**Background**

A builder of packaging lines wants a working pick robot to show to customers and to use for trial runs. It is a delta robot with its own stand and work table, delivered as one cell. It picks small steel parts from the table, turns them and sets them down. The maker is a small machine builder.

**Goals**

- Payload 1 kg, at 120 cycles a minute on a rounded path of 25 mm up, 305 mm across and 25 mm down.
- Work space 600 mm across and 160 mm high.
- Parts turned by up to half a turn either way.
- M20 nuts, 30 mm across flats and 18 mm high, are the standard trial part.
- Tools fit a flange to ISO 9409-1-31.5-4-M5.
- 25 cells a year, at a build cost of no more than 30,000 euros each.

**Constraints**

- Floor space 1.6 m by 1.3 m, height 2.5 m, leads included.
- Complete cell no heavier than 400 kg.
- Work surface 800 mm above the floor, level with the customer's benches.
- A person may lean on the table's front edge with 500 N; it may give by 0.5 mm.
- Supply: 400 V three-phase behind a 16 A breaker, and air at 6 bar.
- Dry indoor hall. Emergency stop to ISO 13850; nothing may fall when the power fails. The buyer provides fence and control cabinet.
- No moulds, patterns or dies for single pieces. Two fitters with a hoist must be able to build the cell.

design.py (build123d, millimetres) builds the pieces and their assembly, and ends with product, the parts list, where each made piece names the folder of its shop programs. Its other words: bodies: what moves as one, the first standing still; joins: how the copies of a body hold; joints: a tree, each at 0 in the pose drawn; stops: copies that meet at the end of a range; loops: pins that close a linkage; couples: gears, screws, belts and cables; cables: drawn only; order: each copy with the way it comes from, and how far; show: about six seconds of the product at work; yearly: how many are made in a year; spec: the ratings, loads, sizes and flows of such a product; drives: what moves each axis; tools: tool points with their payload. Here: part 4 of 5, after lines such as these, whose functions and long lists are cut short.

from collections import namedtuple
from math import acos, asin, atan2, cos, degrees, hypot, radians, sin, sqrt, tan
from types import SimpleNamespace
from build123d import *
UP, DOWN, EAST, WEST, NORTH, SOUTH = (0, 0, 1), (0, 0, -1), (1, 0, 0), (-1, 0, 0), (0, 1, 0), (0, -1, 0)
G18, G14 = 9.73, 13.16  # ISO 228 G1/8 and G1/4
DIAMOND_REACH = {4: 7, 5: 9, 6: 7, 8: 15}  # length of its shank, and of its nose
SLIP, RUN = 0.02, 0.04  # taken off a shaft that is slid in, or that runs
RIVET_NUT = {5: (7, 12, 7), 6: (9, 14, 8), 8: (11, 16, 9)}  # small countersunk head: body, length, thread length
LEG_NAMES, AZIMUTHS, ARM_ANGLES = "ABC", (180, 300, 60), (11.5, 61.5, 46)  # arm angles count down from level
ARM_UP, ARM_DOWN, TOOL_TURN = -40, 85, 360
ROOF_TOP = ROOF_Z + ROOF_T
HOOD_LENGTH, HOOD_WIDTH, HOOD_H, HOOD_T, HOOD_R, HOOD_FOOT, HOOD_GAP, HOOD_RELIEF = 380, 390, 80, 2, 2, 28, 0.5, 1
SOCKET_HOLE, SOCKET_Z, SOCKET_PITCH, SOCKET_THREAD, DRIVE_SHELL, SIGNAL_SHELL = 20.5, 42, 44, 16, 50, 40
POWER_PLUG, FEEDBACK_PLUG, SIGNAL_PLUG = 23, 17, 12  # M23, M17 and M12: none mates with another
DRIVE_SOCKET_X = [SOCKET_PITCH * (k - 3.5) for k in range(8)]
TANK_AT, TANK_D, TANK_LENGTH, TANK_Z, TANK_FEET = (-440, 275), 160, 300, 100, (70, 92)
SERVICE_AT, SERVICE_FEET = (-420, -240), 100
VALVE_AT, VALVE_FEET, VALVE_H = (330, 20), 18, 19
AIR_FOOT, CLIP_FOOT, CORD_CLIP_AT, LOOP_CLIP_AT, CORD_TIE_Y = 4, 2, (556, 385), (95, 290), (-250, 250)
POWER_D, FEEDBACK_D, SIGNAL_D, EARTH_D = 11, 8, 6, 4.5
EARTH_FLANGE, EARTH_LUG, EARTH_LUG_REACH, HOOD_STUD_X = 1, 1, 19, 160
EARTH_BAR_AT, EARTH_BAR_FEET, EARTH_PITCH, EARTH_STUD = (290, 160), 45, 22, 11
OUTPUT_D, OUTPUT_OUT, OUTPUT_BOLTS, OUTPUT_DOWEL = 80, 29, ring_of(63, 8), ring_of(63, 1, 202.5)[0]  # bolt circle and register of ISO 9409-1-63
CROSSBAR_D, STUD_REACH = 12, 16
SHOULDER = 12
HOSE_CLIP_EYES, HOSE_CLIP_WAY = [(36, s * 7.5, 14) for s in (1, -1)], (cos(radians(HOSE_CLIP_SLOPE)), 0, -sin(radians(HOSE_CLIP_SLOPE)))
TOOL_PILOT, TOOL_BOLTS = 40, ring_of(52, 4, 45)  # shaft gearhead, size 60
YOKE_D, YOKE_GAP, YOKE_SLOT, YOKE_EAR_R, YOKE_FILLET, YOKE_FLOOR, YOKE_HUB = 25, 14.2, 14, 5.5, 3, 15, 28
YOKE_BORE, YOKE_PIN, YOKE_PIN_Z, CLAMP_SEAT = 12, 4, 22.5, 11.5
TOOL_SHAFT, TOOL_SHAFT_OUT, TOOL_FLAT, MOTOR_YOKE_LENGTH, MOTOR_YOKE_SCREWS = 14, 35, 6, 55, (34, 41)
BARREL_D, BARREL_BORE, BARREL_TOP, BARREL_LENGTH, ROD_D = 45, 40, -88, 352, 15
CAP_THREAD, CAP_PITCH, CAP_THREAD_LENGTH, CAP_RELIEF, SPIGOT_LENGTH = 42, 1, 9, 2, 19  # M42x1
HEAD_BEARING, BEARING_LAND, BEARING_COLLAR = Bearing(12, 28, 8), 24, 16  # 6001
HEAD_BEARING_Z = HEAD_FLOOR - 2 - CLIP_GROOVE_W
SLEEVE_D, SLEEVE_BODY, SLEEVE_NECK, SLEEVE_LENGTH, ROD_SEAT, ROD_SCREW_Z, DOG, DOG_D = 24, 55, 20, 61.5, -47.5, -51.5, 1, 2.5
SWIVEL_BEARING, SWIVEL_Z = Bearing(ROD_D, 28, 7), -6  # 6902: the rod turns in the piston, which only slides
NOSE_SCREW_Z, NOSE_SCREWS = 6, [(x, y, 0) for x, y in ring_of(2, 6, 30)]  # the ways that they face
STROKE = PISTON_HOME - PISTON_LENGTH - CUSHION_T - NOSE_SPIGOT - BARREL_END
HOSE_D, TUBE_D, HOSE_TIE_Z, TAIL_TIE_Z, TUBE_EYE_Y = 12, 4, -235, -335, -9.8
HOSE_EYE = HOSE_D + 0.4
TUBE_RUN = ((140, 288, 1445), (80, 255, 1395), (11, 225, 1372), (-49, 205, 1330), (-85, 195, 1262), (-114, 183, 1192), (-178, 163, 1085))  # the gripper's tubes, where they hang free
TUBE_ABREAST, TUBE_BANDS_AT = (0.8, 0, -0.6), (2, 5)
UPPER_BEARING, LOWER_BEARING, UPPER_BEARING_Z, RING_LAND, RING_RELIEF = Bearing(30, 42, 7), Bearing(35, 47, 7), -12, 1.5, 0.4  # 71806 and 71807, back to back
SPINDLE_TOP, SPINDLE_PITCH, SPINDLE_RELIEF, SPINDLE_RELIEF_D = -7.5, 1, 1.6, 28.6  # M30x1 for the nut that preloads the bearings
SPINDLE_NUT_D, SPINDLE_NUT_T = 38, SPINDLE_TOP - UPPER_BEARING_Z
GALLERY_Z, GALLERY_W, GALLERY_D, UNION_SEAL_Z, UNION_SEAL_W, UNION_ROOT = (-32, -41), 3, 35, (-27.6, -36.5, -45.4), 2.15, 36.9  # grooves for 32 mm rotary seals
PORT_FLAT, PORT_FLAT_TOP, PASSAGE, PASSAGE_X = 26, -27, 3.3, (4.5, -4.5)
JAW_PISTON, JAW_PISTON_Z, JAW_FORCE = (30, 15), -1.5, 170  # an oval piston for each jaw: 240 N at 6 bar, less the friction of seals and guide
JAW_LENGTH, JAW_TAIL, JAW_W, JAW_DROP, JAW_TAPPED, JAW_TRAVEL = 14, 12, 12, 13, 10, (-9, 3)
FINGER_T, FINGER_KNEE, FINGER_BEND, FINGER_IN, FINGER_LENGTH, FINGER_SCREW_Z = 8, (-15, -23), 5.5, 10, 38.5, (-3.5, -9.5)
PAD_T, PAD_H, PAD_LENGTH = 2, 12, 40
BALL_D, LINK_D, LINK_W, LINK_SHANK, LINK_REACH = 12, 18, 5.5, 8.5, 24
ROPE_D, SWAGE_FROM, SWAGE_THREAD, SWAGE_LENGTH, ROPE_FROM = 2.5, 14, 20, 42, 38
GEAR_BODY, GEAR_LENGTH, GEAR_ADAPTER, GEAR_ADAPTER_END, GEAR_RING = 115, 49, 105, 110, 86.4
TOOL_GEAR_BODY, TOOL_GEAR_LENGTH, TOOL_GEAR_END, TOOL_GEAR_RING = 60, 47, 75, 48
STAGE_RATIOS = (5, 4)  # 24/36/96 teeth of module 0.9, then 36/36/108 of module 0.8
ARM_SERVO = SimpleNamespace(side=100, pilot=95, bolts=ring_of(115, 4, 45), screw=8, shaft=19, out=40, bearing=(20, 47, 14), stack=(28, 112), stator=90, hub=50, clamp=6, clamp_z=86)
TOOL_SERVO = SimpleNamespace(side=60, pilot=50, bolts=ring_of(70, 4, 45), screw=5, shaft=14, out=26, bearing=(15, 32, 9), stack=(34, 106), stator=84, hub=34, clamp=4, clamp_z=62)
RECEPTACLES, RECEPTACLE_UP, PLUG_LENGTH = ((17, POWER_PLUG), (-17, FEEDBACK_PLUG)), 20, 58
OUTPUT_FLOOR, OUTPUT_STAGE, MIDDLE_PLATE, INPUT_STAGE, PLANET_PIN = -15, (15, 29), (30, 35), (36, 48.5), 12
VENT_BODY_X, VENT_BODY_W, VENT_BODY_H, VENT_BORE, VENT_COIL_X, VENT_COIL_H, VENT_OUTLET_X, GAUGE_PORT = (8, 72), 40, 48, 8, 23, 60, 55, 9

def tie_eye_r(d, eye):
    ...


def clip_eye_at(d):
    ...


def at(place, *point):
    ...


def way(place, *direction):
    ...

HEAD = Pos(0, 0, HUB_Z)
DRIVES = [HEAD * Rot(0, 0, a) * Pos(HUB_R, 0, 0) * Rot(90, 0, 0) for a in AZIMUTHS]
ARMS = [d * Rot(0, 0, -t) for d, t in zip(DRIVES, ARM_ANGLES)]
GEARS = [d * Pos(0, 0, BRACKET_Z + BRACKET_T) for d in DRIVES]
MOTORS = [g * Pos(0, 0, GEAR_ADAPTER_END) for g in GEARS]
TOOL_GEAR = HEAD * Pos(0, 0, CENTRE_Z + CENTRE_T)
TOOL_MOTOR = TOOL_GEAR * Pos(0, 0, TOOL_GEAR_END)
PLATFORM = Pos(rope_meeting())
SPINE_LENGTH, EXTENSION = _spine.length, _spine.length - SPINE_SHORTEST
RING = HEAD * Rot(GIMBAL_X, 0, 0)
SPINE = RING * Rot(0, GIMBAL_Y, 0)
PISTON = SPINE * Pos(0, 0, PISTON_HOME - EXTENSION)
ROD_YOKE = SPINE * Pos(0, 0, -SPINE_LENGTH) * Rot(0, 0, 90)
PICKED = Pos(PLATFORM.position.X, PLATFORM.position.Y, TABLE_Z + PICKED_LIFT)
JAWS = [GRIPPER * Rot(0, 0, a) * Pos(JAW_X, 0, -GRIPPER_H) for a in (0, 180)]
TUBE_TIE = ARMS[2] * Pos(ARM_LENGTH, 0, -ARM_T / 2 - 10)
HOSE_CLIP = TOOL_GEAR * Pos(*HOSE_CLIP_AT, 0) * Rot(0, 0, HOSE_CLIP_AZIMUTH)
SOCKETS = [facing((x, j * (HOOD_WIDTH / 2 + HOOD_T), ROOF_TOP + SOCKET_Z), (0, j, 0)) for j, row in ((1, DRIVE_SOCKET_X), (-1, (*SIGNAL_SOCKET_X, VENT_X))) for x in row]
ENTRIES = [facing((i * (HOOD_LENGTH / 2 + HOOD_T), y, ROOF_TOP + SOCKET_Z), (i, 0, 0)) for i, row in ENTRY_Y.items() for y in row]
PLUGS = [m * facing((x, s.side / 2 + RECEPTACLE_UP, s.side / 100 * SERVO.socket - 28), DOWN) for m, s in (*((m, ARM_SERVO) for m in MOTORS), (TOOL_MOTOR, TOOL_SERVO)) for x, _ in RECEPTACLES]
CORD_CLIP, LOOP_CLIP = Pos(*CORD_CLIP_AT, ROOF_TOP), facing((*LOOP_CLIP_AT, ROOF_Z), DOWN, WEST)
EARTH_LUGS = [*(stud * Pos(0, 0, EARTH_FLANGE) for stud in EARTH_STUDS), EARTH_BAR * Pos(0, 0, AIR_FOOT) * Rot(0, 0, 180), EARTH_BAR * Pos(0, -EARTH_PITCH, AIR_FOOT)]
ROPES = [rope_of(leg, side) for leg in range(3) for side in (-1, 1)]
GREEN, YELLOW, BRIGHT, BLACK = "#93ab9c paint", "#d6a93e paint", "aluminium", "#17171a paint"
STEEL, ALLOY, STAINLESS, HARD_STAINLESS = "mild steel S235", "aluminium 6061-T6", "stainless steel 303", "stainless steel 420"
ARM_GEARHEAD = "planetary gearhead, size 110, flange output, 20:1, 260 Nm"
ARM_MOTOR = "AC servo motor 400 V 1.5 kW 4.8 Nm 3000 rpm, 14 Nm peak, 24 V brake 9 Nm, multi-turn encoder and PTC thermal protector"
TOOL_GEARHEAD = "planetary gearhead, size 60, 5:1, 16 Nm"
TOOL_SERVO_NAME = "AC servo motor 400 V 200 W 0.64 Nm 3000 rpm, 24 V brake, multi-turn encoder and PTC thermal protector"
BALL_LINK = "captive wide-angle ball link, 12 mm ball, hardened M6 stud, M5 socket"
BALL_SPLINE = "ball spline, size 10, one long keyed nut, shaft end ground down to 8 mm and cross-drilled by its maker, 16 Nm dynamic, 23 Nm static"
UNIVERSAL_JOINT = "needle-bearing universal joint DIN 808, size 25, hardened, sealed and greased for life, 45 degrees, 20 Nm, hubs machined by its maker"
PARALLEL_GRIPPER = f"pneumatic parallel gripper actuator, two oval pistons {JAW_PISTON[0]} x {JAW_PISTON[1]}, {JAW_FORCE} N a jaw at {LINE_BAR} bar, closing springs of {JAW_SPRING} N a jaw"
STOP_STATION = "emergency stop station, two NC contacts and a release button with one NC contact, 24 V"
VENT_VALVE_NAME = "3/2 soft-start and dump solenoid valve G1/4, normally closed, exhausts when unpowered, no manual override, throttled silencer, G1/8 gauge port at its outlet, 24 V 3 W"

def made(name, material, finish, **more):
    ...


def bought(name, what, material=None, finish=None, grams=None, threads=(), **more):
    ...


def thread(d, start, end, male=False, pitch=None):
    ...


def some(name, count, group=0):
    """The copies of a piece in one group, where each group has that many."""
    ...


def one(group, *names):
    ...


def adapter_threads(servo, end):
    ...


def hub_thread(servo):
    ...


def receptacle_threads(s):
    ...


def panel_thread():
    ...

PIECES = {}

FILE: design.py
for piece in (
    *(made(n, STEEL, GREEN) for n in ("Post", "Foot plate", "Side beam", "Cross beam", "Beam cap", "Side rail", "Cross rail", "Table leg", "Bearer", "Front leg", "Front foot", "Leg tie")),
    made("Roof plate", STEEL, "#6f6a68 paint"), made("Table", ALLOY, "#97929a anodised aluminium"), made("Connector hood", "steel DC01", BLACK),
    *(made(n, ALLOY, YELLOW) for n in ("Hanger beam", "Motor bracket", "Centre plate", "Arm")),
    *(made(n, ALLOY, BRIGHT) for n in ("Gimbal lug", "Gimbal ring", "Piston", "Barrel nose", "Rod plug", "Platform", "Finger")),
    made("Barrel head", ALLOY, BRIGHT, threads=[thread(CAP_THREAD, (0, 0, BARREL_TOP - CAP_RELIEF), (0, 0, BARREL_TOP - CAP_THREAD_LENGTH), True, CAP_PITCH)]),
    made("Barrel", ALLOY, BRIGHT, threads=[thread(CAP_THREAD, (0, 0, BARREL_LENGTH), (0, 0, BARREL_LENGTH - CAP_THREAD_LENGTH), pitch=CAP_PITCH)]),
    made("Crossbar", STAINLESS, "stainless steel"), made("Piston rod", "stainless steel 304", "stainless steel"), *(made(n, HARD_STAINLESS, "stainless steel") for n in ("Spline journal", "Spline sleeve")),
    made("Spindle", HARD_STAINLESS, "stainless steel", threads=[thread(UPPER_BEARING.bore, (0, 0, SPINDLE_TOP), (0, 0, UPPER_BEARING_Z), True, SPINDLE_PITCH)]),
    made("Spindle nut", STAINLESS, "stainless steel", threads=[thread(UPPER_BEARING.bore, (0, 0, 0), (0, 0, SPINDLE_NUT_T), pitch=SPINDLE_PITCH)]),
    made("Cushion", "rubber NBR", "black rubber"), made("Finger pad", "rubber NBR", "grey rubber"),
    bought("Gear housing", ARM_GEARHEAD, "steel", BLACK, 2000),
    bought("Gear adapter", ARM_GEARHEAD, "aluminium", "#58585a paint", 1150, adapter_threads(ARM_SERVO, GEAR_ADAPTER_END)),
    bought("Adapter seal", ARM_GEARHEAD, "rubber NBR", "black rubber", 1), bought("Output seal", ARM_GEARHEAD, "rubber NBR", "black rubber", 20),
    bought("Output bearing", ARM_GEARHEAD, "steel", "steel", 140), bought("Input bearing", ARM_GEARHEAD, "steel", "steel", 115),
    bought("Output carrier", ARM_GEARHEAD, "steel", "steel", 1150, [thread(6, (x, y, -OUTPUT_OUT), (x, y, 13 - OUTPUT_OUT)) for x, y in OUTPUT_BOLTS]),
    bought("Preload nut", ARM_GEARHEAD, "steel", "steel", 28), bought("Output planet", ARM_GEARHEAD, "steel", "steel", 58), bought("Middle carrier", ARM_GEARHEAD, "steel", "steel", 260),
    bought("Input planet", ARM_GEARHEAD, "steel", "steel", 69), bought("Input sun", ARM_GEARHEAD, "steel", "steel", 420, hub_thread(ARM_SERVO)),
    bought("Motor frame", ARM_MOTOR, "aluminium", BLACK, 1500, receptacle_threads(ARM_SERVO)), bought("Motor stator", ARM_MOTOR, "steel", "copper", 2440), bought("Motor rotor", ARM_MOTOR, "steel", "steel", 1480),
    bought("Motor bearing", ARM_MOTOR, "steel", "steel", 105), bought("Motor brake", ARM_MOTOR, "steel", "zinc steel", 650), bought("Brake disc", ARM_MOTOR, "steel", "blackened steel", 50),
    bought("Encoder disc", ARM_MOTOR, "glass", "clear", 6), bought("Encoder board", ARM_MOTOR, "FR4", "green plastic", 15), bought("Motor cap", ARM_MOTOR, "aluminium", "#3c3c44 paint", 160),
    bought("Rating plate", ARM_MOTOR, "aluminium", BRIGHT, 7), bought("Cap plug", ARM_MOTOR, "brass", "nickel", 3),
    bought("Tool gear housing", TOOL_GEARHEAD, "steel", BLACK, 480, [thread(5, (x, y, 0), (x, y, 12)) for x, y in TOOL_BOLTS]),
    bought("Tool gear adapter", TOOL_GEARHEAD, "aluminium", "#58585a paint", 140, adapter_threads(TOOL_SERVO, TOOL_GEAR_END)),
    bought("Tool gear bearing", TOOL_GEARHEAD, "steel", "steel", 39), bought("Tool input bearing", TOOL_GEARHEAD, "steel", "steel", 18), bought("Tool output shaft", TOOL_GEARHEAD, "steel", "steel", 180),
    bought("Tool planet", TOOL_GEARHEAD, "steel", "steel", 19), bought("Tool sun", TOOL_GEARHEAD, "steel", "steel", 95, hub_thread(TOOL_SERVO)),
    bought("Tool motor frame", TOOL_SERVO_NAME, "aluminium", BLACK, 380, receptacle_threads(TOOL_SERVO)), bought("Tool motor stator", TOOL_SERVO_NAME, "steel", "copper", 370),
    bought("Tool motor rotor", TOOL_SERVO_NAME, "steel", "steel", 350), bought("Tool motor bearing", TOOL_SERVO_NAME, "steel", "steel", 30), bought("Tool motor brake", TOOL_SERVO_NAME, "steel", "zinc steel", 140),
    bought("Tool brake disc", TOOL_SERVO_NAME, "steel", "blackened steel", 10), bought("Tool encoder disc", TOOL_SERVO_NAME, "glass", "clear", 2), bought("Tool encoder board", TOOL_SERVO_NAME, "FR4", "green plastic", 6),
    bought("Tool motor cap", TOOL_SERVO_NAME, "aluminium", "#3c3c44 paint", 35),
    bought("Motor plug", "M23 power plug, 6 poles, keyed, with gland, 630 V 20 A", "brass", "nickel", 90, [thread(POWER_PLUG, (0, 0, -10), (0, 0, 0), pitch=1)]),
    bought("Encoder plug", "M17 signal plug, 12 poles, keyed, with gland, 60 V", "brass", "nickel", 50, [thread(FEEDBACK_PLUG, (0, 0, -10), (0, 0, 0), pitch=1)]),
    bought("Ball stud", BALL_LINK, "steel", "zinc steel", 12, [thread(6, (0, 0, STUD_REACH), (0, 0, STUD_REACH + 10), True)]), bought("Link liner", BALL_LINK, "acetal (POM)", "white plastic", 0.3),
    bought("Link housing", BALL_LINK, "aluminium", BRIGHT, 4, [thread(5, (LINK_REACH, 0, 0), (LINK_REACH - 12, 0, 0))]),
    bought("Swage stud", "swage stud M5 for 2.5 mm rope", "stainless steel 316", "stainless steel", 5, [thread(5, (0, 0, 0), (0, 0, SWAGE_THREAD), True)]),
    bought("Rope", "wire rope 7x19, 2.5 mm, 3.5 kN", "stainless steel 316", "stainless steel", 15), bought("Rope locknut", "ISO4035 M5"),
    bought("Motor yoke", UNIVERSAL_JOINT, "steel", "steel", 135, [thread(5, (0, -YOKE_D / 2, z), (0, -TOOL_SHAFT / 2, z)) for z in MOTOR_YOKE_SCREWS]),
    bought("Rod yoke", UNIVERSAL_JOINT, "steel", "steel", 45, [thread(YOKE_PIN, (0, -ROD_D / 2, YOKE_PIN_Z), (0, -YOKE_D / 2, YOKE_PIN_Z))]),
    *(bought(n, UNIVERSAL_JOINT, "steel", "steel", grams) for n, grams in (("Shaft yoke", 53), ("Spindle yoke", 53), ("Cross block", 12), ("Needle cup", 1.3))),
    bought("Spline shaft", BALL_SPLINE, "steel", "steel", 226), bought("Spline nut", BALL_SPLINE, "steel", "steel", 60), bought("Spline key", "parallel key DIN 6885 A 3 x 3 x 12", "steel", "steel", 0.8),
    *(bought(f"{n} bearing {ring}", f"BEARING {size}") for n, size in (("Head", 6001), ("Swivel", 6902)) for ring in ("inner", "outer")),
    *(bought(f"{n} bearing {ring}", f"angular contact ball bearing {size}-2RS", "steel", "steel", grams)
      for n, size, masses in (("Spindle", 71806, (9, 16)), ("Flange", 71807, (10, 18))) for ring, grams in zip(("inner", "outer"), masses)),
    *(bought(n, what, "spring steel", "blackened steel", grams, flexible=True) for n, what, grams in (
        ("Circlip", "internal circlip DIN 472 28 x 1.2", 1.5), ("Piston clip", "internal snap ring without lugs, 28 x 1.2", 1.8), ("Rod clip", "external circlip DIN 471 15 x 1", 0.7))),
    bought("Rotary seal", "rotary pressure lip seal 12 x 20 x 5", "rubber FKM", "black rubber", 1.5), bought("Swivel seal", "rotary pressure lip seal 20 x 26 x 4", "rubber FKM", "black rubber", 1.5),
    bought("Rod wiper", "low-friction wiper for a rod that turns and slides, 15 x 21 x 5", "rubber FKM", "black rubber", 1),
    bought("Union seal", "rotary seal for a 32 mm shaft, PTFE face on an O-ring, groove 36.9 x 2.2", "rubber FKM", "black rubber", 1),
    bought("Piston seal", "low-friction piston seal 40 x 32", "rubber NBR", "black rubber", 1.5), bought("Wear band", "split PTFE wear band 40 x 37 x 5.6", "PTFE", "brown plastic", 2, flexible=True),
    bought("Rod bush", "plain bush 15 x 17 x 12", "sintered bronze", "bronze", 4), bought("Gimbal bush", "flanged bush 8 x 10 x 11", "sintered bronze", "bronze", 3),
    bought("Gimbal pin", "low-head shoulder screw 8 x 12, M6 x 8", "steel", "blackened steel", 10, [thread(6, (0, 0, -SHOULDER), (0, 0, -SHOULDER - 8), True)]),
    bought("Cap seal", "ORING 36x2"), bought("Port seal", "ORING 4x1"), bought("Nose screw", "ISO7380 M4x8"), bought("Hub plug", "ribbed blanking plug, 12 mm", "TPE", "#dcdcdf plastic", 0.8),
    bought("Arm stop pin", "hardened dowel pin ISO 8734 16 x 50", "bearing steel 100Cr6", "steel", 79), bought("Arm buffer", "urethane buffer sleeve 16 x 40 x 30, 90 Shore A", "TPU", "black plastic", 38),
    *(bought(n, f"steel spring pin ISO 8752 {d} x {length}", "spring steel", "blackened steel", round(d * d * length / 250, 1)) for n, d, length in (("Crossbar pin", 3, 30), ("Spline pin", 4, 24), ("Spindle pin", 4, 28))),
    bought("Rod screw", "dog point set screw ISO 4028 M4 x 5", "steel", "blackened steel", 0.4, [thread(4, (0, 0, 0), (0, 0, DOG - 5), True)]),
    *(bought(f"{n} rivet nut", f"blind rivet nut M{d}, knurled, small countersunk head", "steel", "zinc steel", grams, [thread(d, (0, 0, RIVET_NUT[d][2] - RIVET_NUT[d][1]), (0, 0, -RIVET_NUT[d][1]))])
      for n, d, grams in (("Table", 6, 3.4), ("Roof", 8, 5.2), ("Post", 5, 1.5))),
    bought("Earth stud", "weld stud M6 x 12", "steel", "copper", 3, [thread(6, (0, 0, EARTH_FLANGE), (0, 0, 12), True)]), bought("Earth lug", "crimp ring lug M6, 6 mm2", "copper", "nickel", 2), bought("Earth nut", "ISO4032 M6"),
    bought("Earth bar", "earth bar with three M6 studs", "brass", "nickel", 65, [thread(6, (0, j * EARTH_PITCH, AIR_FOOT), (0, j * EARTH_PITCH, AIR_FOOT + EARTH_STUD), True) for j in (-1, 0, 1)]),
    *(bought(n, f"push-in sealing grommet M20 for {d} mm", "rubber EPDM", "black rubber", 3) for n, d in (("Hose grommet", HOSE_D), ("Lead grommet", SIGNAL_D), ("Tube grommet", TUBE_D))),
    bought("Roof grommet", "self-gripping edge trim for 6 mm plate", "rubber EPDM", "black rubber", 5, flexible=True),
    bought("Cord clip", "P-clip 6 mm, M4", "PA6", "white plastic", 1), bought("Loop clip", "P-clip 11 mm, M4", "PA6", "black plastic", 1.5),
    bought("Hose elbow", "push-in swivel elbow G1/8, 12 mm", "brass", "nickel", 22, [thread(G18, (0, 0, 0), (0, 0, -5.5), True)]),
    bought("Tube fitting", "push-in fitting M5, 4 mm", "brass", "nickel", 4, [thread(5, (0, 0, 0), (0, 0, -4), True)]),
    *(bought(n, f"cable tie 4.8 x {length}", "PA6", "white plastic", 1.5, flexible=True) for n, length in (("Hose tie", 250), ("Barrel tie", 250), ("Tube tie", 120), ("Tube band", 120), ("Cord tie", 300))),
    bought("Hose clip", "twin hose clamp for 12 mm, rubber-lined, on a 45 degree foot, M5", "steel", "blackened steel", 25),
    bought("Gripper body", PARALLEL_GRIPPER, "aluminium", BRIGHT, 280),
    bought("Gripper jaw", PARALLEL_GRIPPER, "steel", "stainless steel", 30, [thread(3, (0, 0, z), (-JAW_TAPPED, 0, z)) for z in FINGER_SCREW_Z]),
    *(bought(n, f"{what}, bulkhead type with sealed back shell and gland, IP67", "brass", "nickel", grams, panel_thread()) for n, what, grams in (
        ("Socket", "M23 power socket, 6 poles, 630 V 20 A", 95), ("Encoder socket", "M17 signal socket, 12 poles, 60 V", 80), ("Switch socket", "M12 socket, A-coded, 4 poles, 24 V", 60),
        ("Vent socket", "M12 socket, T-coded, 24 V", 60), ("Valve socket", "M12 socket, B-coded, 24 V", 60), ("Stop socket", "M12 socket, A-coded, 8 poles, 24 V", 60))),
    bought("Vent filter", "bulkhead breather filter M20, 12 mm push-in", "sintered bronze", "bronze", 60, panel_thread()),
    bought("Socket nut", "lock nut M20 x 1.5", "brass", "nickel", 6, [thread(20, (0, 0, 0), (0, 0, 4), pitch=1.5)]),
    bought("Air tank", "air reservoir 5 l, 16 bar", "stainless steel 304", "stainless steel", 3000, [thread(G14, (TANK_LENGTH / 2 + 20, 0, TANK_Z), (TANK_LENGTH / 2 + 8, 0, TANK_Z))]),
    bought("Vent valve", VENT_VALVE_NAME, "aluminium", "#3f6fae paint", 380,
           [thread(G14, (0, 0, 0), (-9, 0, 0), True), thread(G18, (VENT_OUTLET_X, 0, VENT_BODY_H / 2), (VENT_OUTLET_X, 0, VENT_BODY_H / 2 - GAUGE_PORT))]),
    bought("Pressure switch", "pressure switch G1/8, 1 to 10 bar, two contacts that open on falling pressure, 24 V", "brass", "nickel", 110, [thread(G18, (0, 0, 0), (0, 0, -7), True)]),
    bought("Air service unit", "air service unit: lockable soft-start and exhaust valve, filter, relieving regulator with back flow, 10 bar", "aluminium", "#8d9298 paint", 1200),
    bought("Gripper valve", "5/2 solenoid valve with spring return, 24 V 1 W", "aluminium", "#3f6fae paint", 120),
    bought("Stop box", STOP_STATION, "PC", "yellow plastic", 220), bought("Stop button", STOP_STATION, "PA6", "red plastic", 40), bought("Release button", STOP_STATION, "PA6", "blue plastic", 25),
    bought("Workpiece", "ISO4032 M20", prop=True), bought("Hanger washer", "ISO7089 M12"),
    *(bought(n, f"ISO4762 M{size}") for n, size in (
        ("Table screw", "6x20"), ("Roof screw", "8x25"), ("Hanger bolt", "12x30"), ("Neck screw", "10x45"), ("Centre screw", "8x35"), ("Hub screw", "6x20"), ("Gearhead screw", "5x16"), ("Motor screw", "8x25"),
        ("Arm screw", "6x25"), ("Tool hub screw", "4x12"), ("Tool gear screw", "5x30"), ("Tool motor screw", "5x16"), ("Lug screw", "5x30"), ("Gripper screw", "5x16"), ("Finger screw", "3x16"),
        ("Hood screw", "6x8"), ("Air set screw", "6x10"), ("Valve screw", "4x25"), ("Stop box screw", "5x16"), ("Lead clip screw", "4x8"), ("Hose clip screw", "5x10"),
        ("Clamp screw", "4x25"), ("Earth bar screw", "6x10"))),
    *(bought(n, f"ISO2338 {size}") for n, size in (("Neck dowel", "8x32"), ("Centre dowel", "5x20"), ("Lug dowel", "4x16"), ("Gripper dowel", "5x10"))),
    *(bought(n, f"hardened diamond locating pin {d} x {DIAMOND_REACH[d]} with collar, m6 shank, nose ground to {d - SLIP:g}", "steel", "steel", grams)
      for n, d, grams in (("Neck diamond pin", 8, 10.5), ("Centre diamond pin", 5, 2.5), ("Arm dowel", 6, 2.9), ("Lug diamond pin", 4, 1.3))),
    *(bought(n, f"ISO4026 M{size}") for n, size in (("Crossbar screw", "5x8"), ("Yoke screw", "5x6"))),
):
    PIECES |= piece

# ---------------------------------------------------------------- bodies and joints
# Work space 600 across and 160 high. With 1 kg, on a rounded 25/305/25 arch at 120 cycles a minute, with 30 ms for the jaws and 250 off centre, each rope keeps 23 N;
# the controller slows any sharper path until each keeps 15 N. On that arch an arm needs 60 Nm RMS of its rated 90, and 115 at the peak; at rest the spine loads it with 63 at most.
# Each arm has its whole range, but not with every angle of the other two: the controller keeps the spine between
# 500 and 785 long and within 33 degrees of plumb, keeps the gripper off the table, and slows each arm so that it can stop before any of these limits.
# The spine would meet a bracket at 40 degrees and its own gimbal at 46. Raised together, the arms meet their buffers before the piston meets its cushion.
SPINE_UP, CROSS_Y = way(SPINE, *UP), way(SPINE, *NORTH)
BODIES = {"frame": ["Roof plate-1"]}
JOINTS, COUPLES, LOOPS, AXES = [], [], [], []


def hinge(name, on, moves, place, axis, **more):
    JOINTS.append({"name": name, "type": "hinge", "on": on, "moves": moves, "at": list(place.position), "axis": list(axis), **more})


for k, leg in enumerate(LEG_NAMES):
    BODIES[f"arm {leg}"] = [*one(k, "Arm", "Output carrier", "Preload nut", "Arm dowel", "Hub plug", "Crossbar", "Crossbar pin", "Crossbar screw"), *some("Output planet", 3, k), *some("Arm screw", 8, k), f"Ball stud-{4 * k + 1}", f"Ball stud-{4 * k + 3}"]
    BODIES[f"carrier {leg}"] = [*one(k, "Middle carrier"), *some("Input planet", 3, k)]
    BODIES[f"rotor {leg}"] = one(k, "Motor rotor", "Brake disc", "Encoder disc", "Input sun", "Hub screw")
    hinge(f"arm {leg}", "frame", f"arm {leg}", GEARS[k], way(GEARS[k], *DOWN), range=[ARM_UP - ARM_ANGLES[k], ARM_DOWN - ARM_ANGLES[k]])
    hinge(f"carrier {leg}", "frame", f"carrier {leg}", GEARS[k] * Pos(0, 0, MIDDLE_PLATE[0]), way(GEARS[k], *DOWN))
    hinge(f"rotor {leg}", "frame", f"rotor {leg}", MOTORS[k], way(GEARS[k], *DOWN))
    COUPLES += [{"follows": f"carrier {leg}", "drive": f"arm {leg}", "ratio": STAGE_RATIOS[1], "between": [f"Middle carrier-{k + 1}", f"Output planet-{3 * k + 1}"], "unit": True},
                {"follows": f"rotor {leg}", "drive": f"carrier {leg}", "ratio": STAGE_RATIOS[0], "between": [f"Input sun-{k + 1}", f"Input planet-{3 * k + 1}"], "unit": True}]
    AXES.append({"joint": f"arm {leg}", "by": one(k, "Motor stator", "Motor rotor"), "rated": 90, "peak": 170, "speed": 900, "brake": True})  # 4.8 Nm x 20 x 0.94; the driver limits the peak
BODIES["arm C"].append("Tube tie-1")
BODIES |= {
    "tool drive": ["Tool output shaft-1", *some("Tool planet", 3), "Motor yoke-1", *some("Yoke screw", 2), *some("Needle cup", 2, 0)],
    "tool rotor": one(0, "Tool motor rotor", "Tool brake disc", "Tool encoder disc", "Tool sun", "Tool hub screw"),
    "upper cross": ["Cross block-1"],
    "spline shaft": [*one(0, "Shaft yoke", "Spline journal", "Spline shaft", "Spline pin", "Head bearing inner"), *some("Needle cup", 2, 1)],
    "gimbal ring": ["Gimbal ring-1", *some("Gimbal bush", 2, 1), *some("Gimbal pin", 2, 0)],
    "barrel": [*one(0, "Barrel head", "Barrel", "Barrel nose", "Head bearing outer", "Circlip", "Rotary seal", "Cap seal", "Rod bush", "Rod wiper", "Hose tie", "Barrel tie"),
               *some("Cushion", 2), *some("Nose screw", 6), *some("Hose elbow", 2), *some("Gimbal pin", 2, 1)],
    "piston": one(0, "Piston", "Wear band", "Piston seal", "Swivel seal", "Swivel bearing outer", "Piston clip"),
    "rod": [*one(0, "Piston rod", "Spline sleeve", "Spline nut", "Spline key", "Swivel bearing inner", "Rod clip", "Rod plug", "Rod yoke", "Clamp screw"), *some("Rod screw", 2), *some("Needle cup", 2, 2)],
    "lower cross": ["Cross block-2"],
    "spindle": [*one(0, "Spindle", "Spindle nut", "Spindle yoke", "Spindle pin", "Spindle bearing inner", "Flange bearing inner", "Gripper body", "Gripper dowel"),
                *some("Needle cup", 2, 3), *some("Port seal", 2), *some("Gripper screw", 4)],
    "platform": [*one(0, "Platform", "Spindle bearing outer", "Flange bearing outer"), *some("Union seal", 3), *some("Tube fitting", 2), *some("Ball stud", 12)[1::2]],
    **{name: [*one(k, "Gripper jaw", "Finger", "Finger pad"), *some("Finger screw", 2, k)] for k, name in enumerate(("right jaw", "left jaw"))},
    "workpiece": ["Workpiece-5"],
    **{r.name: [f"Rope-{k + 1}", *(c for n in ("Link liner", "Link housing", "Rope locknut", "Swage stud") for c in some(n, 2, k))] for k, r in enumerate(ROPES)},
}
BODIES["rope C1"] += some("Tube band", 2)  # they ride on the gripper's tubes, which hang beside this rope
hinge("tool", "frame", "tool drive", TOOL_GEAR, UP, range=[-TOOL_TURN, TOOL_TURN])
hinge("tool rotor", "frame", "tool rotor", TOOL_MOTOR, UP)
hinge("upper joint x", "tool drive", "upper cross", HEAD, EAST)
hinge("upper joint y", "upper cross", "spline shaft", HEAD, CROSS_Y)
SPINE_SLIDE = {"type": "slide", "at": list(PISTON.position), "axis": way(SPINE, *DOWN), "range": [-EXTENSION, STROKE - EXTENSION]}
JOINTS.append({"name": "spine", "on": "spline shaft", "moves": "rod", **SPINE_SLIDE})
hinge("lower joint y", "rod", "lower cross", PLATFORM, CROSS_Y)
hinge("lower joint x", "lower cross", "spindle", PLATFORM, EAST)
hinge("spindle", "spindle", "platform", PLATFORM, UP)
hinge("gimbal x", "frame", "gimbal ring", HEAD, EAST)
hinge("gimbal y", "gimbal ring", "barrel", HEAD, CROSS_Y)
JOINTS.append({"name": "piston", "on": "barrel", "moves": "piston", **SPINE_SLIDE})
LOOPS += [{"between": ["barrel", "spline shaft"], "at": at(SPINE, 0, 0, HEAD_BEARING_Z - HEAD_BEARING.w / 2), "axis": SPINE_UP},
          {"between": ["piston", "rod"], "at": at(PISTON, 0, 0, SWIVEL_Z - SWIVEL_BEARING.w / 2), "axis": SPINE_UP}]
for r in ROPES:
    JOINTS.append({"name": r.name, "type": "ball", "on": f"arm {LEG_NAMES[r.leg]}", "moves": r.name, "at": list(r.upper), "axis": list(r.run)})
    LOOPS.append({"between": [r.name, "platform"], "type": "ball", "at": list(r.lower), "axis": list(r.run)})
for name, place in zip(("right jaw", "left jaw"), JAWS):
    JOINTS.append({"name": name, "type": "slide", "on": "spindle", "moves": name, "at": list(place.position), "axis": way(place, *EAST), "range": list(JAW_TRAVEL)})
# At the full rate 1 kg pulls with 40 N. The pads then need a friction of 0.12 if they grip it at its centre of mass, and of 0.25 at 20 from it; they have 0.5 dry and 0.3 oily. For a part held off centre the controller halves the pull.
JOINTS.append({"name": "workpiece", "type": "slide", "on": "spindle", "moves": "workpiece", "at": list(PICKED.position), "axis": list(SOUTH), "range": [0, PAD_LENGTH], "loose": True, "holds_by": ["Finger pad-1", "Workpiece-5"]})
COUPLES += [{"follows": "tool rotor", "drive": "tool", "ratio": STAGE_RATIOS[0], "between": ["Tool sun-1", "Tool planet-1"], "unit": True}]
AXES += [{"joint": "tool", "by": ["Tool motor stator-1", "Tool motor rotor-1"], "rated": 3, "peak": 5.5, "speed": 3600, "brake": True},  # its driver limits the peak to a quarter of the spline's static rating
         *({"joint": name, "by": ["Gripper body-1", f"Gripper jaw-{k + 1}"], "rated": JAW_FORCE, "peak": JAW_FORCE, "speed": 100} for k, name in enumerate(("right jaw", "left jaw")))]

# ---------------------------------------------------------------- joins
# Screws, set screws, ball studs, the barrel and the spindle's nut go in with medium threadlocker, which is not listed as a join
JOINS = [
    # MAG fillet and flare welds
    *([f"{piece}-{n}", f"Post-{k + 1}", "weld"] for k in range(4) for piece, n in (("Foot plate", k + 1), ("Side beam", k % 2 + 1), ("Side rail", k % 2 + 1))),
    *([f"{piece}-{n}", f"Side beam-{k % 2 + 1}", "weld"] for k in range(4) for piece, n in (("Beam cap", k + 1), ("Cross beam", k // 2 + 1))),
    *([f"Cross rail-{k // 2 + 1}", f"Side rail-{k % 2 + 1}", "weld"] for k in range(4)),
    *([f"Table leg-{k + 1}", f"{piece}-{k // 2 + 1}", "weld"] for k in range(4) for piece in ("Cross rail", "Bearer")),
    *([f"Front leg-{k + 1}", piece, "weld"] for k in range(2) for piece in (f"Front foot-{k + 1}", f"Leg tie-{k + 1}", "Bearer-3")),
    *([f"Leg tie-{k + 1}", "Cross rail-1", "weld"] for k in range(2)),
    *([f"Earth stud-{k + 1}", piece, "weld"] for k, piece in enumerate(("Connector hood-1", "Side beam-2"))),
    # the rivet nuts are upset behind the wall
    *([c, f"Bearer-{k // 3 + 1}", "crimp"] for k, c in enumerate(some("Table rivet nut", 9))), *([c, "Post-2", "crimp"] for c in some("Post rivet nut", 2)),
    *([c, f"{('Side', 'Cross')[k // 6]} beam-{k // 3 % 2 + 1}", "crimp"] for k, c in enumerate(some("Roof rivet nut", 12))),
    *([*one(k, "Arm buffer", "Arm stop pin"), "press"] for k in range(6)), *([c, f"Motor bracket-{k // 2 + 1}", "press"] for k, c in enumerate(some("Arm stop pin", 6))),
    *([c, "Table-1", "rests"] for c in some("Workpiece", 4)),
    # each diamond pin is pressed in with its lands square to the line to its round dowel or register
    *([*one(k, n, "Motor bracket"), "press"] for k in range(3) for n in ("Neck dowel", "Neck diamond pin", "Centre dowel", "Centre diamond pin")),
    *([*one(k, a, b), how] for k in range(3) for a, b, how in (("Hub plug", "Arm", "press"), ("Arm dowel", "Arm", "press"), ("Crossbar pin", "Arm", "press"), ("Input sun", "Motor rotor", "clamp"))),
    ["Tool sun-1", "Tool motor rotor-1", "clamp"],
    *([c, f"Rope-{k // 2 + 1}", "crimp"] for k, c in enumerate(some("Swage stud", 12))),
    *([c, f"Gimbal lug-{k + 1}", "press"] for k in range(2) for c in one(k, "Lug dowel", "Lug diamond pin", "Gimbal bush")),
    *([c, "Gimbal ring-1", "press"] for c in some("Gimbal bush", 2, 1)),
    *([*one(0, a, b), "press"] for a, b in (("Head bearing outer", "Barrel head"), ("Rotary seal", "Barrel head"), ("Spline pin", "Shaft yoke"), ("Rod bush", "Barrel nose"), ("Rod wiper", "Barrel nose"),
                                            ("Swivel bearing outer", "Piston"), ("Swivel seal", "Piston"), ("Spindle bearing outer", "Platform"), ("Flange bearing inner", "Spindle"),
                                            ("Spindle pin", "Spindle yoke"), ("Gripper dowel", "Spindle"))),
    ["Circlip-1", "Barrel head-1", "snap"], ["Piston clip-1", "Piston-1", "snap"], ["Rod clip-1", "Piston rod-1", "snap"],
    *([c, "Connector hood-1", "snap"] for c in ("Hose grommet-1", *some("Lead grommet", 4), *some("Tube grommet", 2))),
    # anaerobic retaining compound takes the play out of these slip fits, so that nothing is pressed through a bearing's balls, and seals the spline's journal and both ends of the hollow rod
    *([*one(0, a, b), "glue"] for a, b in (("Head bearing inner", "Spline journal"), ("Spline shaft", "Spline journal"), ("Spline nut", "Spline sleeve"), ("Spline key", "Spline sleeve"),
                                           ("Piston rod", "Spline sleeve"), ("Rod plug", "Piston rod"), ("Flange bearing outer", "Platform"))),
    ["Cushion-1", "Barrel nose-1", "glue"], ["Cushion-2", "Barrel head-1", "glue"], *([*one(k, "Finger pad", "Finger"), "glue"] for k in range(2)),
    ["Hose tie-1", "Barrel-1", "tie"], ["Barrel tie-1", "Barrel-1", "tie"], ["Tube tie-1", "Crossbar-3", "tie"], *([c, "Side rail-2", "tie"] for c in some("Cord tie", 2)),
    ["Roof grommet-1", "Roof plate-1", "clamp"],
]


# ---------------------------------------------------------------- order of assembly
def put(copies, direction=None, travel=40, **more):
    copies = [copies] if isinstance(copies, str) else list(copies)
    return {"put": copies, **({"from": list(direction), "travel": travel} if direction else {}), **more}


def group(name, steps, direction, travel):
    return [{"group": name, "steps": steps}, put(f"@{name}", direction, travel)]


def both_sides(copies, place, axis, travel):
    return [put(c, way(place, *(s * v for v in axis)), travel) for c, s in zip(copies, (1, -1))]


def drive_steps(k):
    motor_side, arm_side = way(DRIVES[k], *UP), way(DRIVES[k], *DOWN)
    gearhead = [*one(k, "Gear housing", "Gear adapter", "Adapter seal", "Output seal", "Input bearing", "Output carrier", "Preload nut", "Middle carrier", "Input sun"),
                *some("Output bearing", 2, k), *some("Output planet", 3, k), *some("Input planet", 3, k)]
    motor = [*one(k, "Motor frame", "Motor stator", "Motor rotor", "Motor brake", "Brake disc", "Encoder disc", "Encoder board", "Motor cap", "Cap plug", "Rating plate"), *some("Motor bearing", 2, k)]
    arm_steps = [put(one(k, "Arm")), put(one(k, "Arm dowel"), motor_side), put(one(k, "Hub plug"), arm_side),
                 put(one(k, "Crossbar"), motor_side, 90), put(one(k, "Crossbar pin"), way(ARMS[k], *NORTH)), put(one(k, "Crossbar screw"), way(ARMS[k], *EAST))]
    return [put(one(k, "Motor bracket")), put(one(k, "Centre dowel", "Centre diamond pin"), arm_side), put(one(k, "Neck dowel", "Neck diamond pin"), arm_side),
            put(some("Arm stop pin", 2, k), motor_side, 60), put(some("Arm buffer", 2, k), arm_side),
            put(one(k, "Hanger beam"), arm_side), put(some("Neck screw", 2, k), arm_side, 60),
            put(gearhead, motor_side, 50), put(some("Gearhead screw", 8, k), motor_side, 30), put(motor, motor_side, 60), put(some("Motor screw", 4, k), motor_side, 30),
            put(one(k, "Hub screw"), way(DRIVES[k], *EAST), 80), put(one(k, "Motor plug", "Encoder plug"), arm_side, 15), *group(f"arm {LEG_NAMES[k]}", arm_steps, arm_side, 20),
            put(some("Arm screw", 8, k), arm_side)]


def rope_steps(k, r):
    ends = [[put(f"Swage stud-{n}", r.run * s, 30), put(f"Rope locknut-{n}", r.run * s, 30), put([f"{p}-{n}" for p in ("Link housing", "Link liner", "Ball stud")], r.run * s, 30)] for n, s in ((2 * k + 1, -1), (2 * k + 2, 1))]
    return group(r.name, [put(f"Rope-{k + 1}"), *ends[0], *ends[1]], -r.inward, 20)


SPINE_DOWN = way(SPINE, *DOWN)
TOOL_DRIVE_STEPS = [
    put([*one(0, "Tool gear housing", "Tool gear adapter", "Tool input bearing", "Tool output shaft", "Tool sun"), *some("Tool gear bearing", 2), *some("Tool planet", 3)], UP, 60), put(some("Tool gear screw", 4), DOWN),
    *(step for k in range(2) for step in group(f"lug {k + 1}", [put(one(k, "Gimbal lug")), put(one(k, "Lug dowel", "Lug diamond pin"), UP), put(one(k, "Gimbal bush"), (2 * k - 1, 0, 0), 20)], DOWN, 20)), put(some("Lug screw", 4), UP),
    put([*one(0, "Tool motor frame", "Tool motor stator", "Tool motor rotor", "Tool motor brake", "Tool brake disc", "Tool encoder disc", "Tool encoder board", "Tool motor cap"), *some("Tool motor bearing", 2)], UP),
    put(some("Tool motor screw", 4), UP, 20), put("Tool hub screw-1", EAST, 50), put(one(3, "Motor plug", "Encoder plug"), DOWN, 15), put("Hose clip-1", UP), put("Hose clip screw-1", UP),
]
HEAD_STEPS = [put("Centre plate-1"), *TOOL_DRIVE_STEPS,
              *(step for k in range(3) for step in (*group(f"drive {LEG_NAMES[k]}", drive_steps(k), way(DRIVES[k], *UP), 15), put(some("Centre screw", 2, k), way(DRIVES[k], *UP), 50)))]
UPPER_JOINT, LOWER_JOINT = ([*one(0, *yokes), *one(k, "Cross block"), *some("Needle cup", 4, k)] for k, yokes in enumerate((("Motor yoke", "Shaft yoke"), ("Rod yoke", "Spindle yoke"))))
NOSE_STEPS = [put("Barrel nose-1"), put("Rod bush-1", SPINE_DOWN), put("Rod wiper-1", SPINE_DOWN), put("Cushion-1", SPINE_UP)]
PISTON_STEPS = [put("Piston-1"), put("Swivel seal-1", SPINE_UP), put(one(0, "Swivel bearing inner", "Swivel bearing outer"), SPINE_DOWN), put("Piston clip-1", SPINE_DOWN),
                put("Wear band-1", in_place="opened"), put("Piston seal-1", SPINE_UP)]
SLEEVE_STEPS = [put("Spline sleeve-1"), put("Spline nut-1", SPINE_UP, 70), put("Spline key-1", way(SPINE, *EAST))]
ROD_STEPS = [put("Piston rod-1"), put("Rod plug-1", SPINE_DOWN), put("Rod clip-1", SPINE_UP), *group("piston", PISTON_STEPS, SPINE_UP, 40), *group("sleeve", SLEEVE_STEPS, SPINE_UP, 40),
             *both_sides(some("Rod screw", 2), SPINE, EAST, 20)]
SPINE_STEPS = [
    put("Barrel head-1"), put("Rotary seal-1", SPINE_DOWN, 70), put(one(0, "Head bearing inner", "Head bearing outer"), SPINE_UP, 70), put("Circlip-1", SPINE_UP, 60), put("Cap seal-1", SPINE_DOWN), put("Cushion-2", SPINE_DOWN),
    *group("ring", [put("Gimbal ring-1"), *both_sides(some("Gimbal bush", 2, 1), RING, SOUTH, 20)], SPINE_UP, 50), *both_sides(some("Gimbal pin", 2, 1), RING, NORTH, 30),
    put("Spline journal-1", SPINE_UP, 70), put("Spline shaft-1", SPINE_DOWN, 110), put(UPPER_JOINT, SPINE_UP, 70), put("Spline pin-1", way(SPINE, *EAST), 60),
    *group("rod", ROD_STEPS, SPINE_DOWN, 120), put("Barrel-1", SPINE_DOWN, 700), *group("nose", NOSE_STEPS, SPINE_DOWN, 340),
    *(put(c, way(SPINE, *out), 20) for c, out in zip(some("Nose screw", 6), NOSE_SCREWS)), put("Hose elbow-1", CROSS_Y), put("Hose elbow-2", way(SPINE, *WEST)),
]
GRIPPER_STEPS = [put(["Gripper body-1", *some("Gripper jaw", 2)]), put(some("Port seal", 2), UP, 10)]
SPINDLE_STEPS = [put("Spindle-1"), put("Gripper dowel-1", DOWN, 20), put(one(0, "Flange bearing inner", "Flange bearing outer"), UP, 60)]
PLATFORM_STEPS = [
    put("Platform-1"), *(put(c, DOWN) for c in some("Union seal", 3)), put(one(0, "Spindle bearing inner", "Spindle bearing outer"), UP), *group("spindle", SPINDLE_STEPS, DOWN, 70), put("Spindle nut-1", UP),
    put(LOWER_JOINT, UP), put("Spindle pin-1", NORTH, 110), put(some("Tube fitting", 2), EAST, 20), *group("gripper", GRIPPER_STEPS, DOWN, 20), put(some("Gripper screw", 4), DOWN),
]
FINGER_STEPS = [step for k, j in enumerate(JAWS)
                for step in (*group(f"finger {k + 1}", [put(one(k, "Finger")), put(one(k, "Finger pad"), way(j, *WEST), 10)], way(j, *EAST), 30), put(some("Finger screw", 2, k), way(j, *EAST), 20))]
HOOD_STEPS = [put("Connector hood-1"), put("Earth stud-1", UP), put([*some("Socket", 4), *some("Encoder socket", 4)], NORTH, 70), put(some("Socket nut", 8), SOUTH, 70),
              put(one(0, "Switch socket", "Vent socket", "Valve socket", "Stop socket", "Vent filter"), SOUTH, 60), put(some("Socket nut", 13)[8:], NORTH, 60),
              put(["Hose grommet-1", *some("Lead grommet", 2)], WEST, 20), put([*some("Lead grommet", 2, 1), *some("Tube grommet", 2)], EAST, 20)]

ORDER = [
    put("Foot plate-1"), put("Post-1", UP), put("Side rail-1", EAST, 100), put("Post-3", NORTH), put("Foot plate-3", NORTH, 200), put("Side beam-1", UP), put(some("Cross rail", 2), EAST), put(some("Cross beam", 2), EAST),
    put("Side rail-2", EAST), put("Side beam-2", EAST), put(["Post-2", "Post-4"], EAST, 120), put(["Foot plate-2", "Foot plate-4"], EAST, 200), put(some("Beam cap", 2, 0), SOUTH), put(some("Beam cap", 2, 1), NORTH),
    put(some("Table leg", 4), UP), put(some("Leg tie", 2), SOUTH), put(some("Front leg", 2), SOUTH), put(some("Front foot", 2), SOUTH, 120), put(some("Bearer", 3), UP),
    put("Earth stud-2", EAST), put(some("Table rivet nut", 9), UP), put(some("Roof rivet nut", 12), UP), put(some("Post rivet nut", 2), SOUTH),
    put("Table-1", UP), put(some("Table screw", 9), UP), *group("roof", [put("Roof plate-1"), put("Roof grommet-1", path=[[0, 70, 0], [0, 0, 40]])], UP, 40), put(some("Roof screw", 12), UP),
    *group("head", HEAD_STEPS, DOWN, 200), put(some("Hanger washer", 6), UP), put(some("Hanger bolt", 6), UP),
    *group("spine", SPINE_STEPS, DOWN, 80), *(put(c, path=[[26 * s, 0, 0], [350 * s, -200, 0]]) for c, s in zip(some("Gimbal pin", 2), (1, -1))), put(some("Yoke screw", 2), SOUTH, 20),
    {"group": "platform", "steps": PLATFORM_STEPS}, put("@platform", path=[[16 * v for v in SPINE_DOWN], [-120, 0, 0]]), put("Clamp screw-1", way(ROD_YOKE, *NORTH)), *FINGER_STEPS,
    *(step for k, r in enumerate(ROPES) for step in rope_steps(k, r)),
    *group("hood", HOOD_STEPS, UP, 40), put(some("Hood screw", 4), UP), put(["Air tank-1", "Air service unit-1", "Gripper valve-1"], UP), put(some("Air set screw", 6), UP, 220), put(some("Valve screw", 2), UP),
    put("Vent valve-1", EAST, 20), put("Pressure switch-1", UP), put(one(0, "Stop box", "Stop button", "Release button"), SOUTH), put(some("Stop box screw", 2), SOUTH), put([*one(0, "Hose tie", "Barrel tie", "Tube tie"), *some("Tube band", 2), *some("Cord tie", 2)], in_place="tied"),
    put("Earth bar-1", UP), put(some("Earth bar screw", 2), UP), put(["Earth lug-1", *some("Earth lug", 2, 1)], UP), put(["Earth nut-1", *some("Earth nut", 5)[2:]], UP), put("Earth lug-2", EAST), put("Earth nut-2", EAST),
    put("Cord clip-1", UP), put("Lead clip screw-1", UP), put("Loop clip-1", DOWN, 130), put("Lead clip screw-2", DOWN, 130), put(some("Workpiece", 4), UP),
    put("Workpiece-5", SOUTH, 150),
]

# ---------------------------------------------------------------- leads and hoses
def end(body, place, point=(0, 0, 0), axis=UP):
    """Where a lead leaves a plug or fitting, and which way."""
    return body, at(place, *point), way(place, *axis)


def on(body, *points):
    return [(body, list(p), None) for p in points]


def lead(d, finish, start, points, finish_at):
    stations = [start, *points, (*finish_at[:2], [-v for v in finish_at[2]])]
    through = []
    for k, (body, point, direction) in enumerate(stations):
        if direction is None:
            before, here, after = (Vector(s[1]) for s in stations[k - 1:k + 2])
            direction = list(((here - before).normalized() + (after - here).normalized()).normalized())
        through.append([body, point, direction])
    return {"d": d, "finish": finish, "through": through}


def plug_end(k):
    return end("frame", PLUGS[k], (0, 0, PLUG_LENGTH - 10))


def socket_end(k):
    return end("frame", SOCKETS[k], (0, 0, -(DRIVE_SHELL if k < len(DRIVE_SOCKET_X) else SIGNAL_SHELL)), DOWN)


def entry(k):
    return end("frame", ENTRIES[k], (0, 0, -HOOD_T / 2), DOWN)


def lug_end(k):
    return end("frame", EARTH_LUGS[k], (EARTH_LUG_REACH, 0, EARTH_D / 2 + 0.9), EAST)


def clip_eye(k):
    return end("frame", HOSE_CLIP, HOSE_CLIP_EYES[k], HOSE_CLIP_WAY)


def gripper_tube(k):
    """From the valve down arm C, through the tie on its crossbar, and free to the platform."""
    s, valve = 2 * k - 1, Pos(*VALVE_AT, ROOF_TOP + VALVE_H / 2)
    pair = lambda points, by: [list(Vector(p) + Vector(by) * s * (TUBE_D / 2 + 0.6)) for p in points]
    arm = [("arm C", at(TUBE_TIE, x, TUBE_EYE_Y, s * (TUBE_D / 2 + 0.1) - out), way(TUBE_TIE, *EAST)) for x, out in ((-110, 22), (0, 0))]
    hanging = pair(TUBE_RUN, TUBE_ABREAST)
    platform = [at(PLATFORM, *p) for p in pair(((-15, 50, 68), (-42, 18, 8)), (0.9, -0.3, -0.3)) + pair(((-40, 30, -30),), (0.6, -0.4, -0.7)) + pair(((-10, 50, -39), (45, 46, -38), (78, 20, -37)), DOWN)]
    frame = pair(((110, 12, 2005),), NORTH) + pair(((55, 22, 1950),), (-0.4, 0.9, 0)) + pair(((46, 52, 1885), (36, 96, 1770), (30, 145, 1670)), (-0.87, 0.5, 0))
    return lead(TUBE_D, ("#58a7c4 plastic", "white plastic")[k], end("frame", valve, (-30, 6 * s, 0), WEST), [entry(5 + k), *on("frame", *frame), *arm, *on("arm C", *hanging[:2]), *on("rope C1", *hanging[2:]), *on("platform", *platform)],
                end("platform", PLATFORM, (PORT_FLAT + 5, 0, GALLERY_Z[k]), EAST))


# Rails, all from the controller's cabinet through the sockets in the hood, where no contact lies open:
#   400 V three-phase, behind a 16 A breaker and two safety contactors: three 10 A peak servo drivers and one of 3 A peak
#   24 V DC, fused at 5 A: four brakes (0.7 A each, the tool's 0.3 A), two valves, pressure switch and stop circuit
#   5 V DC, 0.2 A from each driver: its encoder
#   air, 6 bar from the shop: the gripper's valve takes it from the filter, the spine's tank from the regulator at 5 bar
# Motors A, B, tool and C, with brakes and earth: drivers and brake outputs 1 to 4, power leads 4G1.5 + 2 x 0.75, M23 sockets 1, 3, 5, 7
# Their encoders and thermistors: the drivers' feedback inputs, leads 4 x 2 x 0.25, M17 sockets 2, 4, 6, 8; a driver starts only with its own encoder's serial number
# Earth: the supply's 10 mm2 conductor ends on the earth bar, which is screwed to the roof on bare metal; 6 mm2 from there to the studs of hood and frame; each motor by its power lead
# Air to the spine: regulator, tank, vent valve, pressure switch, hose, barrel head
# Vent valve: a latching safety output, lead 3 x 0.5, socket 10. Live, it joins tank and spine, with free flow both ways. Dead, for whatever cause, it shuts off the tank and empties the spine
#   through a 1 mm throttle in about 5 s, slowly enough for a stop on taut ropes. It is latched in only by the reset at the cabinet, with the stop button pulled out and the guards shut.
#   It then fills the spine through a 0.5 mm throttle, at 0.15 m/s of the piston at most, and opens fully at half the tank's pressure, which is reached only once the ropes are taut.
# Pressure switch: on the spine's side of the vent valve; two safety inputs, which stop the drives and keep them off under 4.5 bar, before the ropes go slack; lead 4 x 0.34, socket 9
# Gripper valve: output 1, lead 3 x 0.5, socket 11. Dead, its spring joins the air to the port away from the coil, and by the blue tube and the upper gallery to the side that shuts the jaws;
#   live, it opens them by the white tube and the lower gallery
# Stop button: two channels of the safety relay, lead 6 x 0.5, socket 12. It is a category 1 stop: the drivers halt on the path at 15 m/s2 at most, so that each rope keeps 15 N,
#   and hold while the brakes close; the relay's delayed contacts open the contactors after 0.4 s. On a power cut a 24 V buffer and the drivers' DC link carry the same stop, and then the vent valve drops.
# Release button: in the same lead. The spine stays charged in a stop; one press breaks the vent valve's latch, the spine empties and stays empty, and the platform can be lifted by hand
# The cell has no guards: a fence or light curtain is wired to the same relay before it runs at speed
SHEATH, HOSE, EARTH = "black rubber", "#e3b23c plastic", "#9bc53d plastic"
TANK, SERVICE, VALVE = (Pos(*p, ROOF_TOP) for p in (TANK_AT, SERVICE_AT, VALVE_AT))
# Each spine hose crosses the gimbal in a free service loop. The pressure hose is 400 long from the clip to its tie, and these are 351 apart at most;
# the breather hose is 620 long from the clip to the nose
PRESSURE_LOOP = ((-82, -105, 1686), (-76, -136, 1610), (-72, -102, 1545), (-84, -24, 1507))
BREATHER_LOOP = ((-100, -94, 1680), (-115, -142, 1600), (-160, -165, 1515), (-178, -125, 1432), (-178, -46, 1368), (-176, 20, 1312))
# The pressure hose turns behind the barrel and comes back under the same tie, which keeps it close to the barrel and clear of bracket C
PRESSURE_TURN = ((-28, 10, -278), (-23, 21, -320), (-19, 34, -350), (-11, 62, -362), (-3, 91, -350), (0, 103, -320), (0, 92, -292), (0, 66, -278), (0, 41, -264))
TIE_EYE_R = tie_eye_r(BARREL_D, HOSE_EYE)
CABLES = [
    lead(POWER_D, SHEATH, plug_end(0), on("frame", (-180, 150, 1775), (-135, 78, 1870), (-108, 48, 1960), (-128, 78, 2010)), socket_end(0)),
    lead(FEEDBACK_D, SHEATH, plug_end(1), on("frame", (-146, 160, 1770), (-105, 98, 1870), (-88, 78, 1965), (-100, 105, 2010)), socket_end(1)),
    lead(POWER_D, SHEATH, plug_end(2), on("frame", (-45, -242, 1752), (-8, -195, 1840), (7, -162, 1960), (0, -110, 2032), (-50, 20, 2036)), socket_end(2)),
    lead(FEEDBACK_D, SHEATH, plug_end(3), on("frame", (-62, -215, 1752), (-24, -182, 1840), (-9, -156, 1955), (-16, -105, 2006), (-20, 20, 2012)), socket_end(3)),
    lead(POWER_D, SHEATH, plug_end(4), on("frame", (258, 100, 1745), (285, 170, 1772), (370, 215, 1745), (412, 265, 1665), (378, 330, 1578), (297, 400, 1500), (225, 445, 1468), (165, 470, 1500), (149, 475, 1580),
                                          (150, 455, 1700), (115, 372, 1860))
         + [end("frame", LOOP_CLIP, clip_eye_at(POWER_D), SOUTH)] + on("frame", (48, 185, 1930), (56, 98, 1888), (80, 50, 1935), (100, 66, 2003)), socket_end(6)),
    lead(FEEDBACK_D, SHEATH, plug_end(5), on("frame", (215, 52, 1770), (165, 45, 1860), (118, 44, 1940), (130, 62, 2003)), socket_end(7)),
    lead(POWER_D, SHEATH, plug_end(6), on("frame", (10, 82, 1772), (-2, 128, 1785), (0, 135, 1850), (15, 104, 1930), (22, 104, 1990)), socket_end(4)),
    lead(FEEDBACK_D, SHEATH, plug_end(7), on("frame", (-25, 82, 1780), (-35, 116, 1815), (-28, 105, 1890), (0, 74, 1955), (52, 88, 2008)), socket_end(5)),
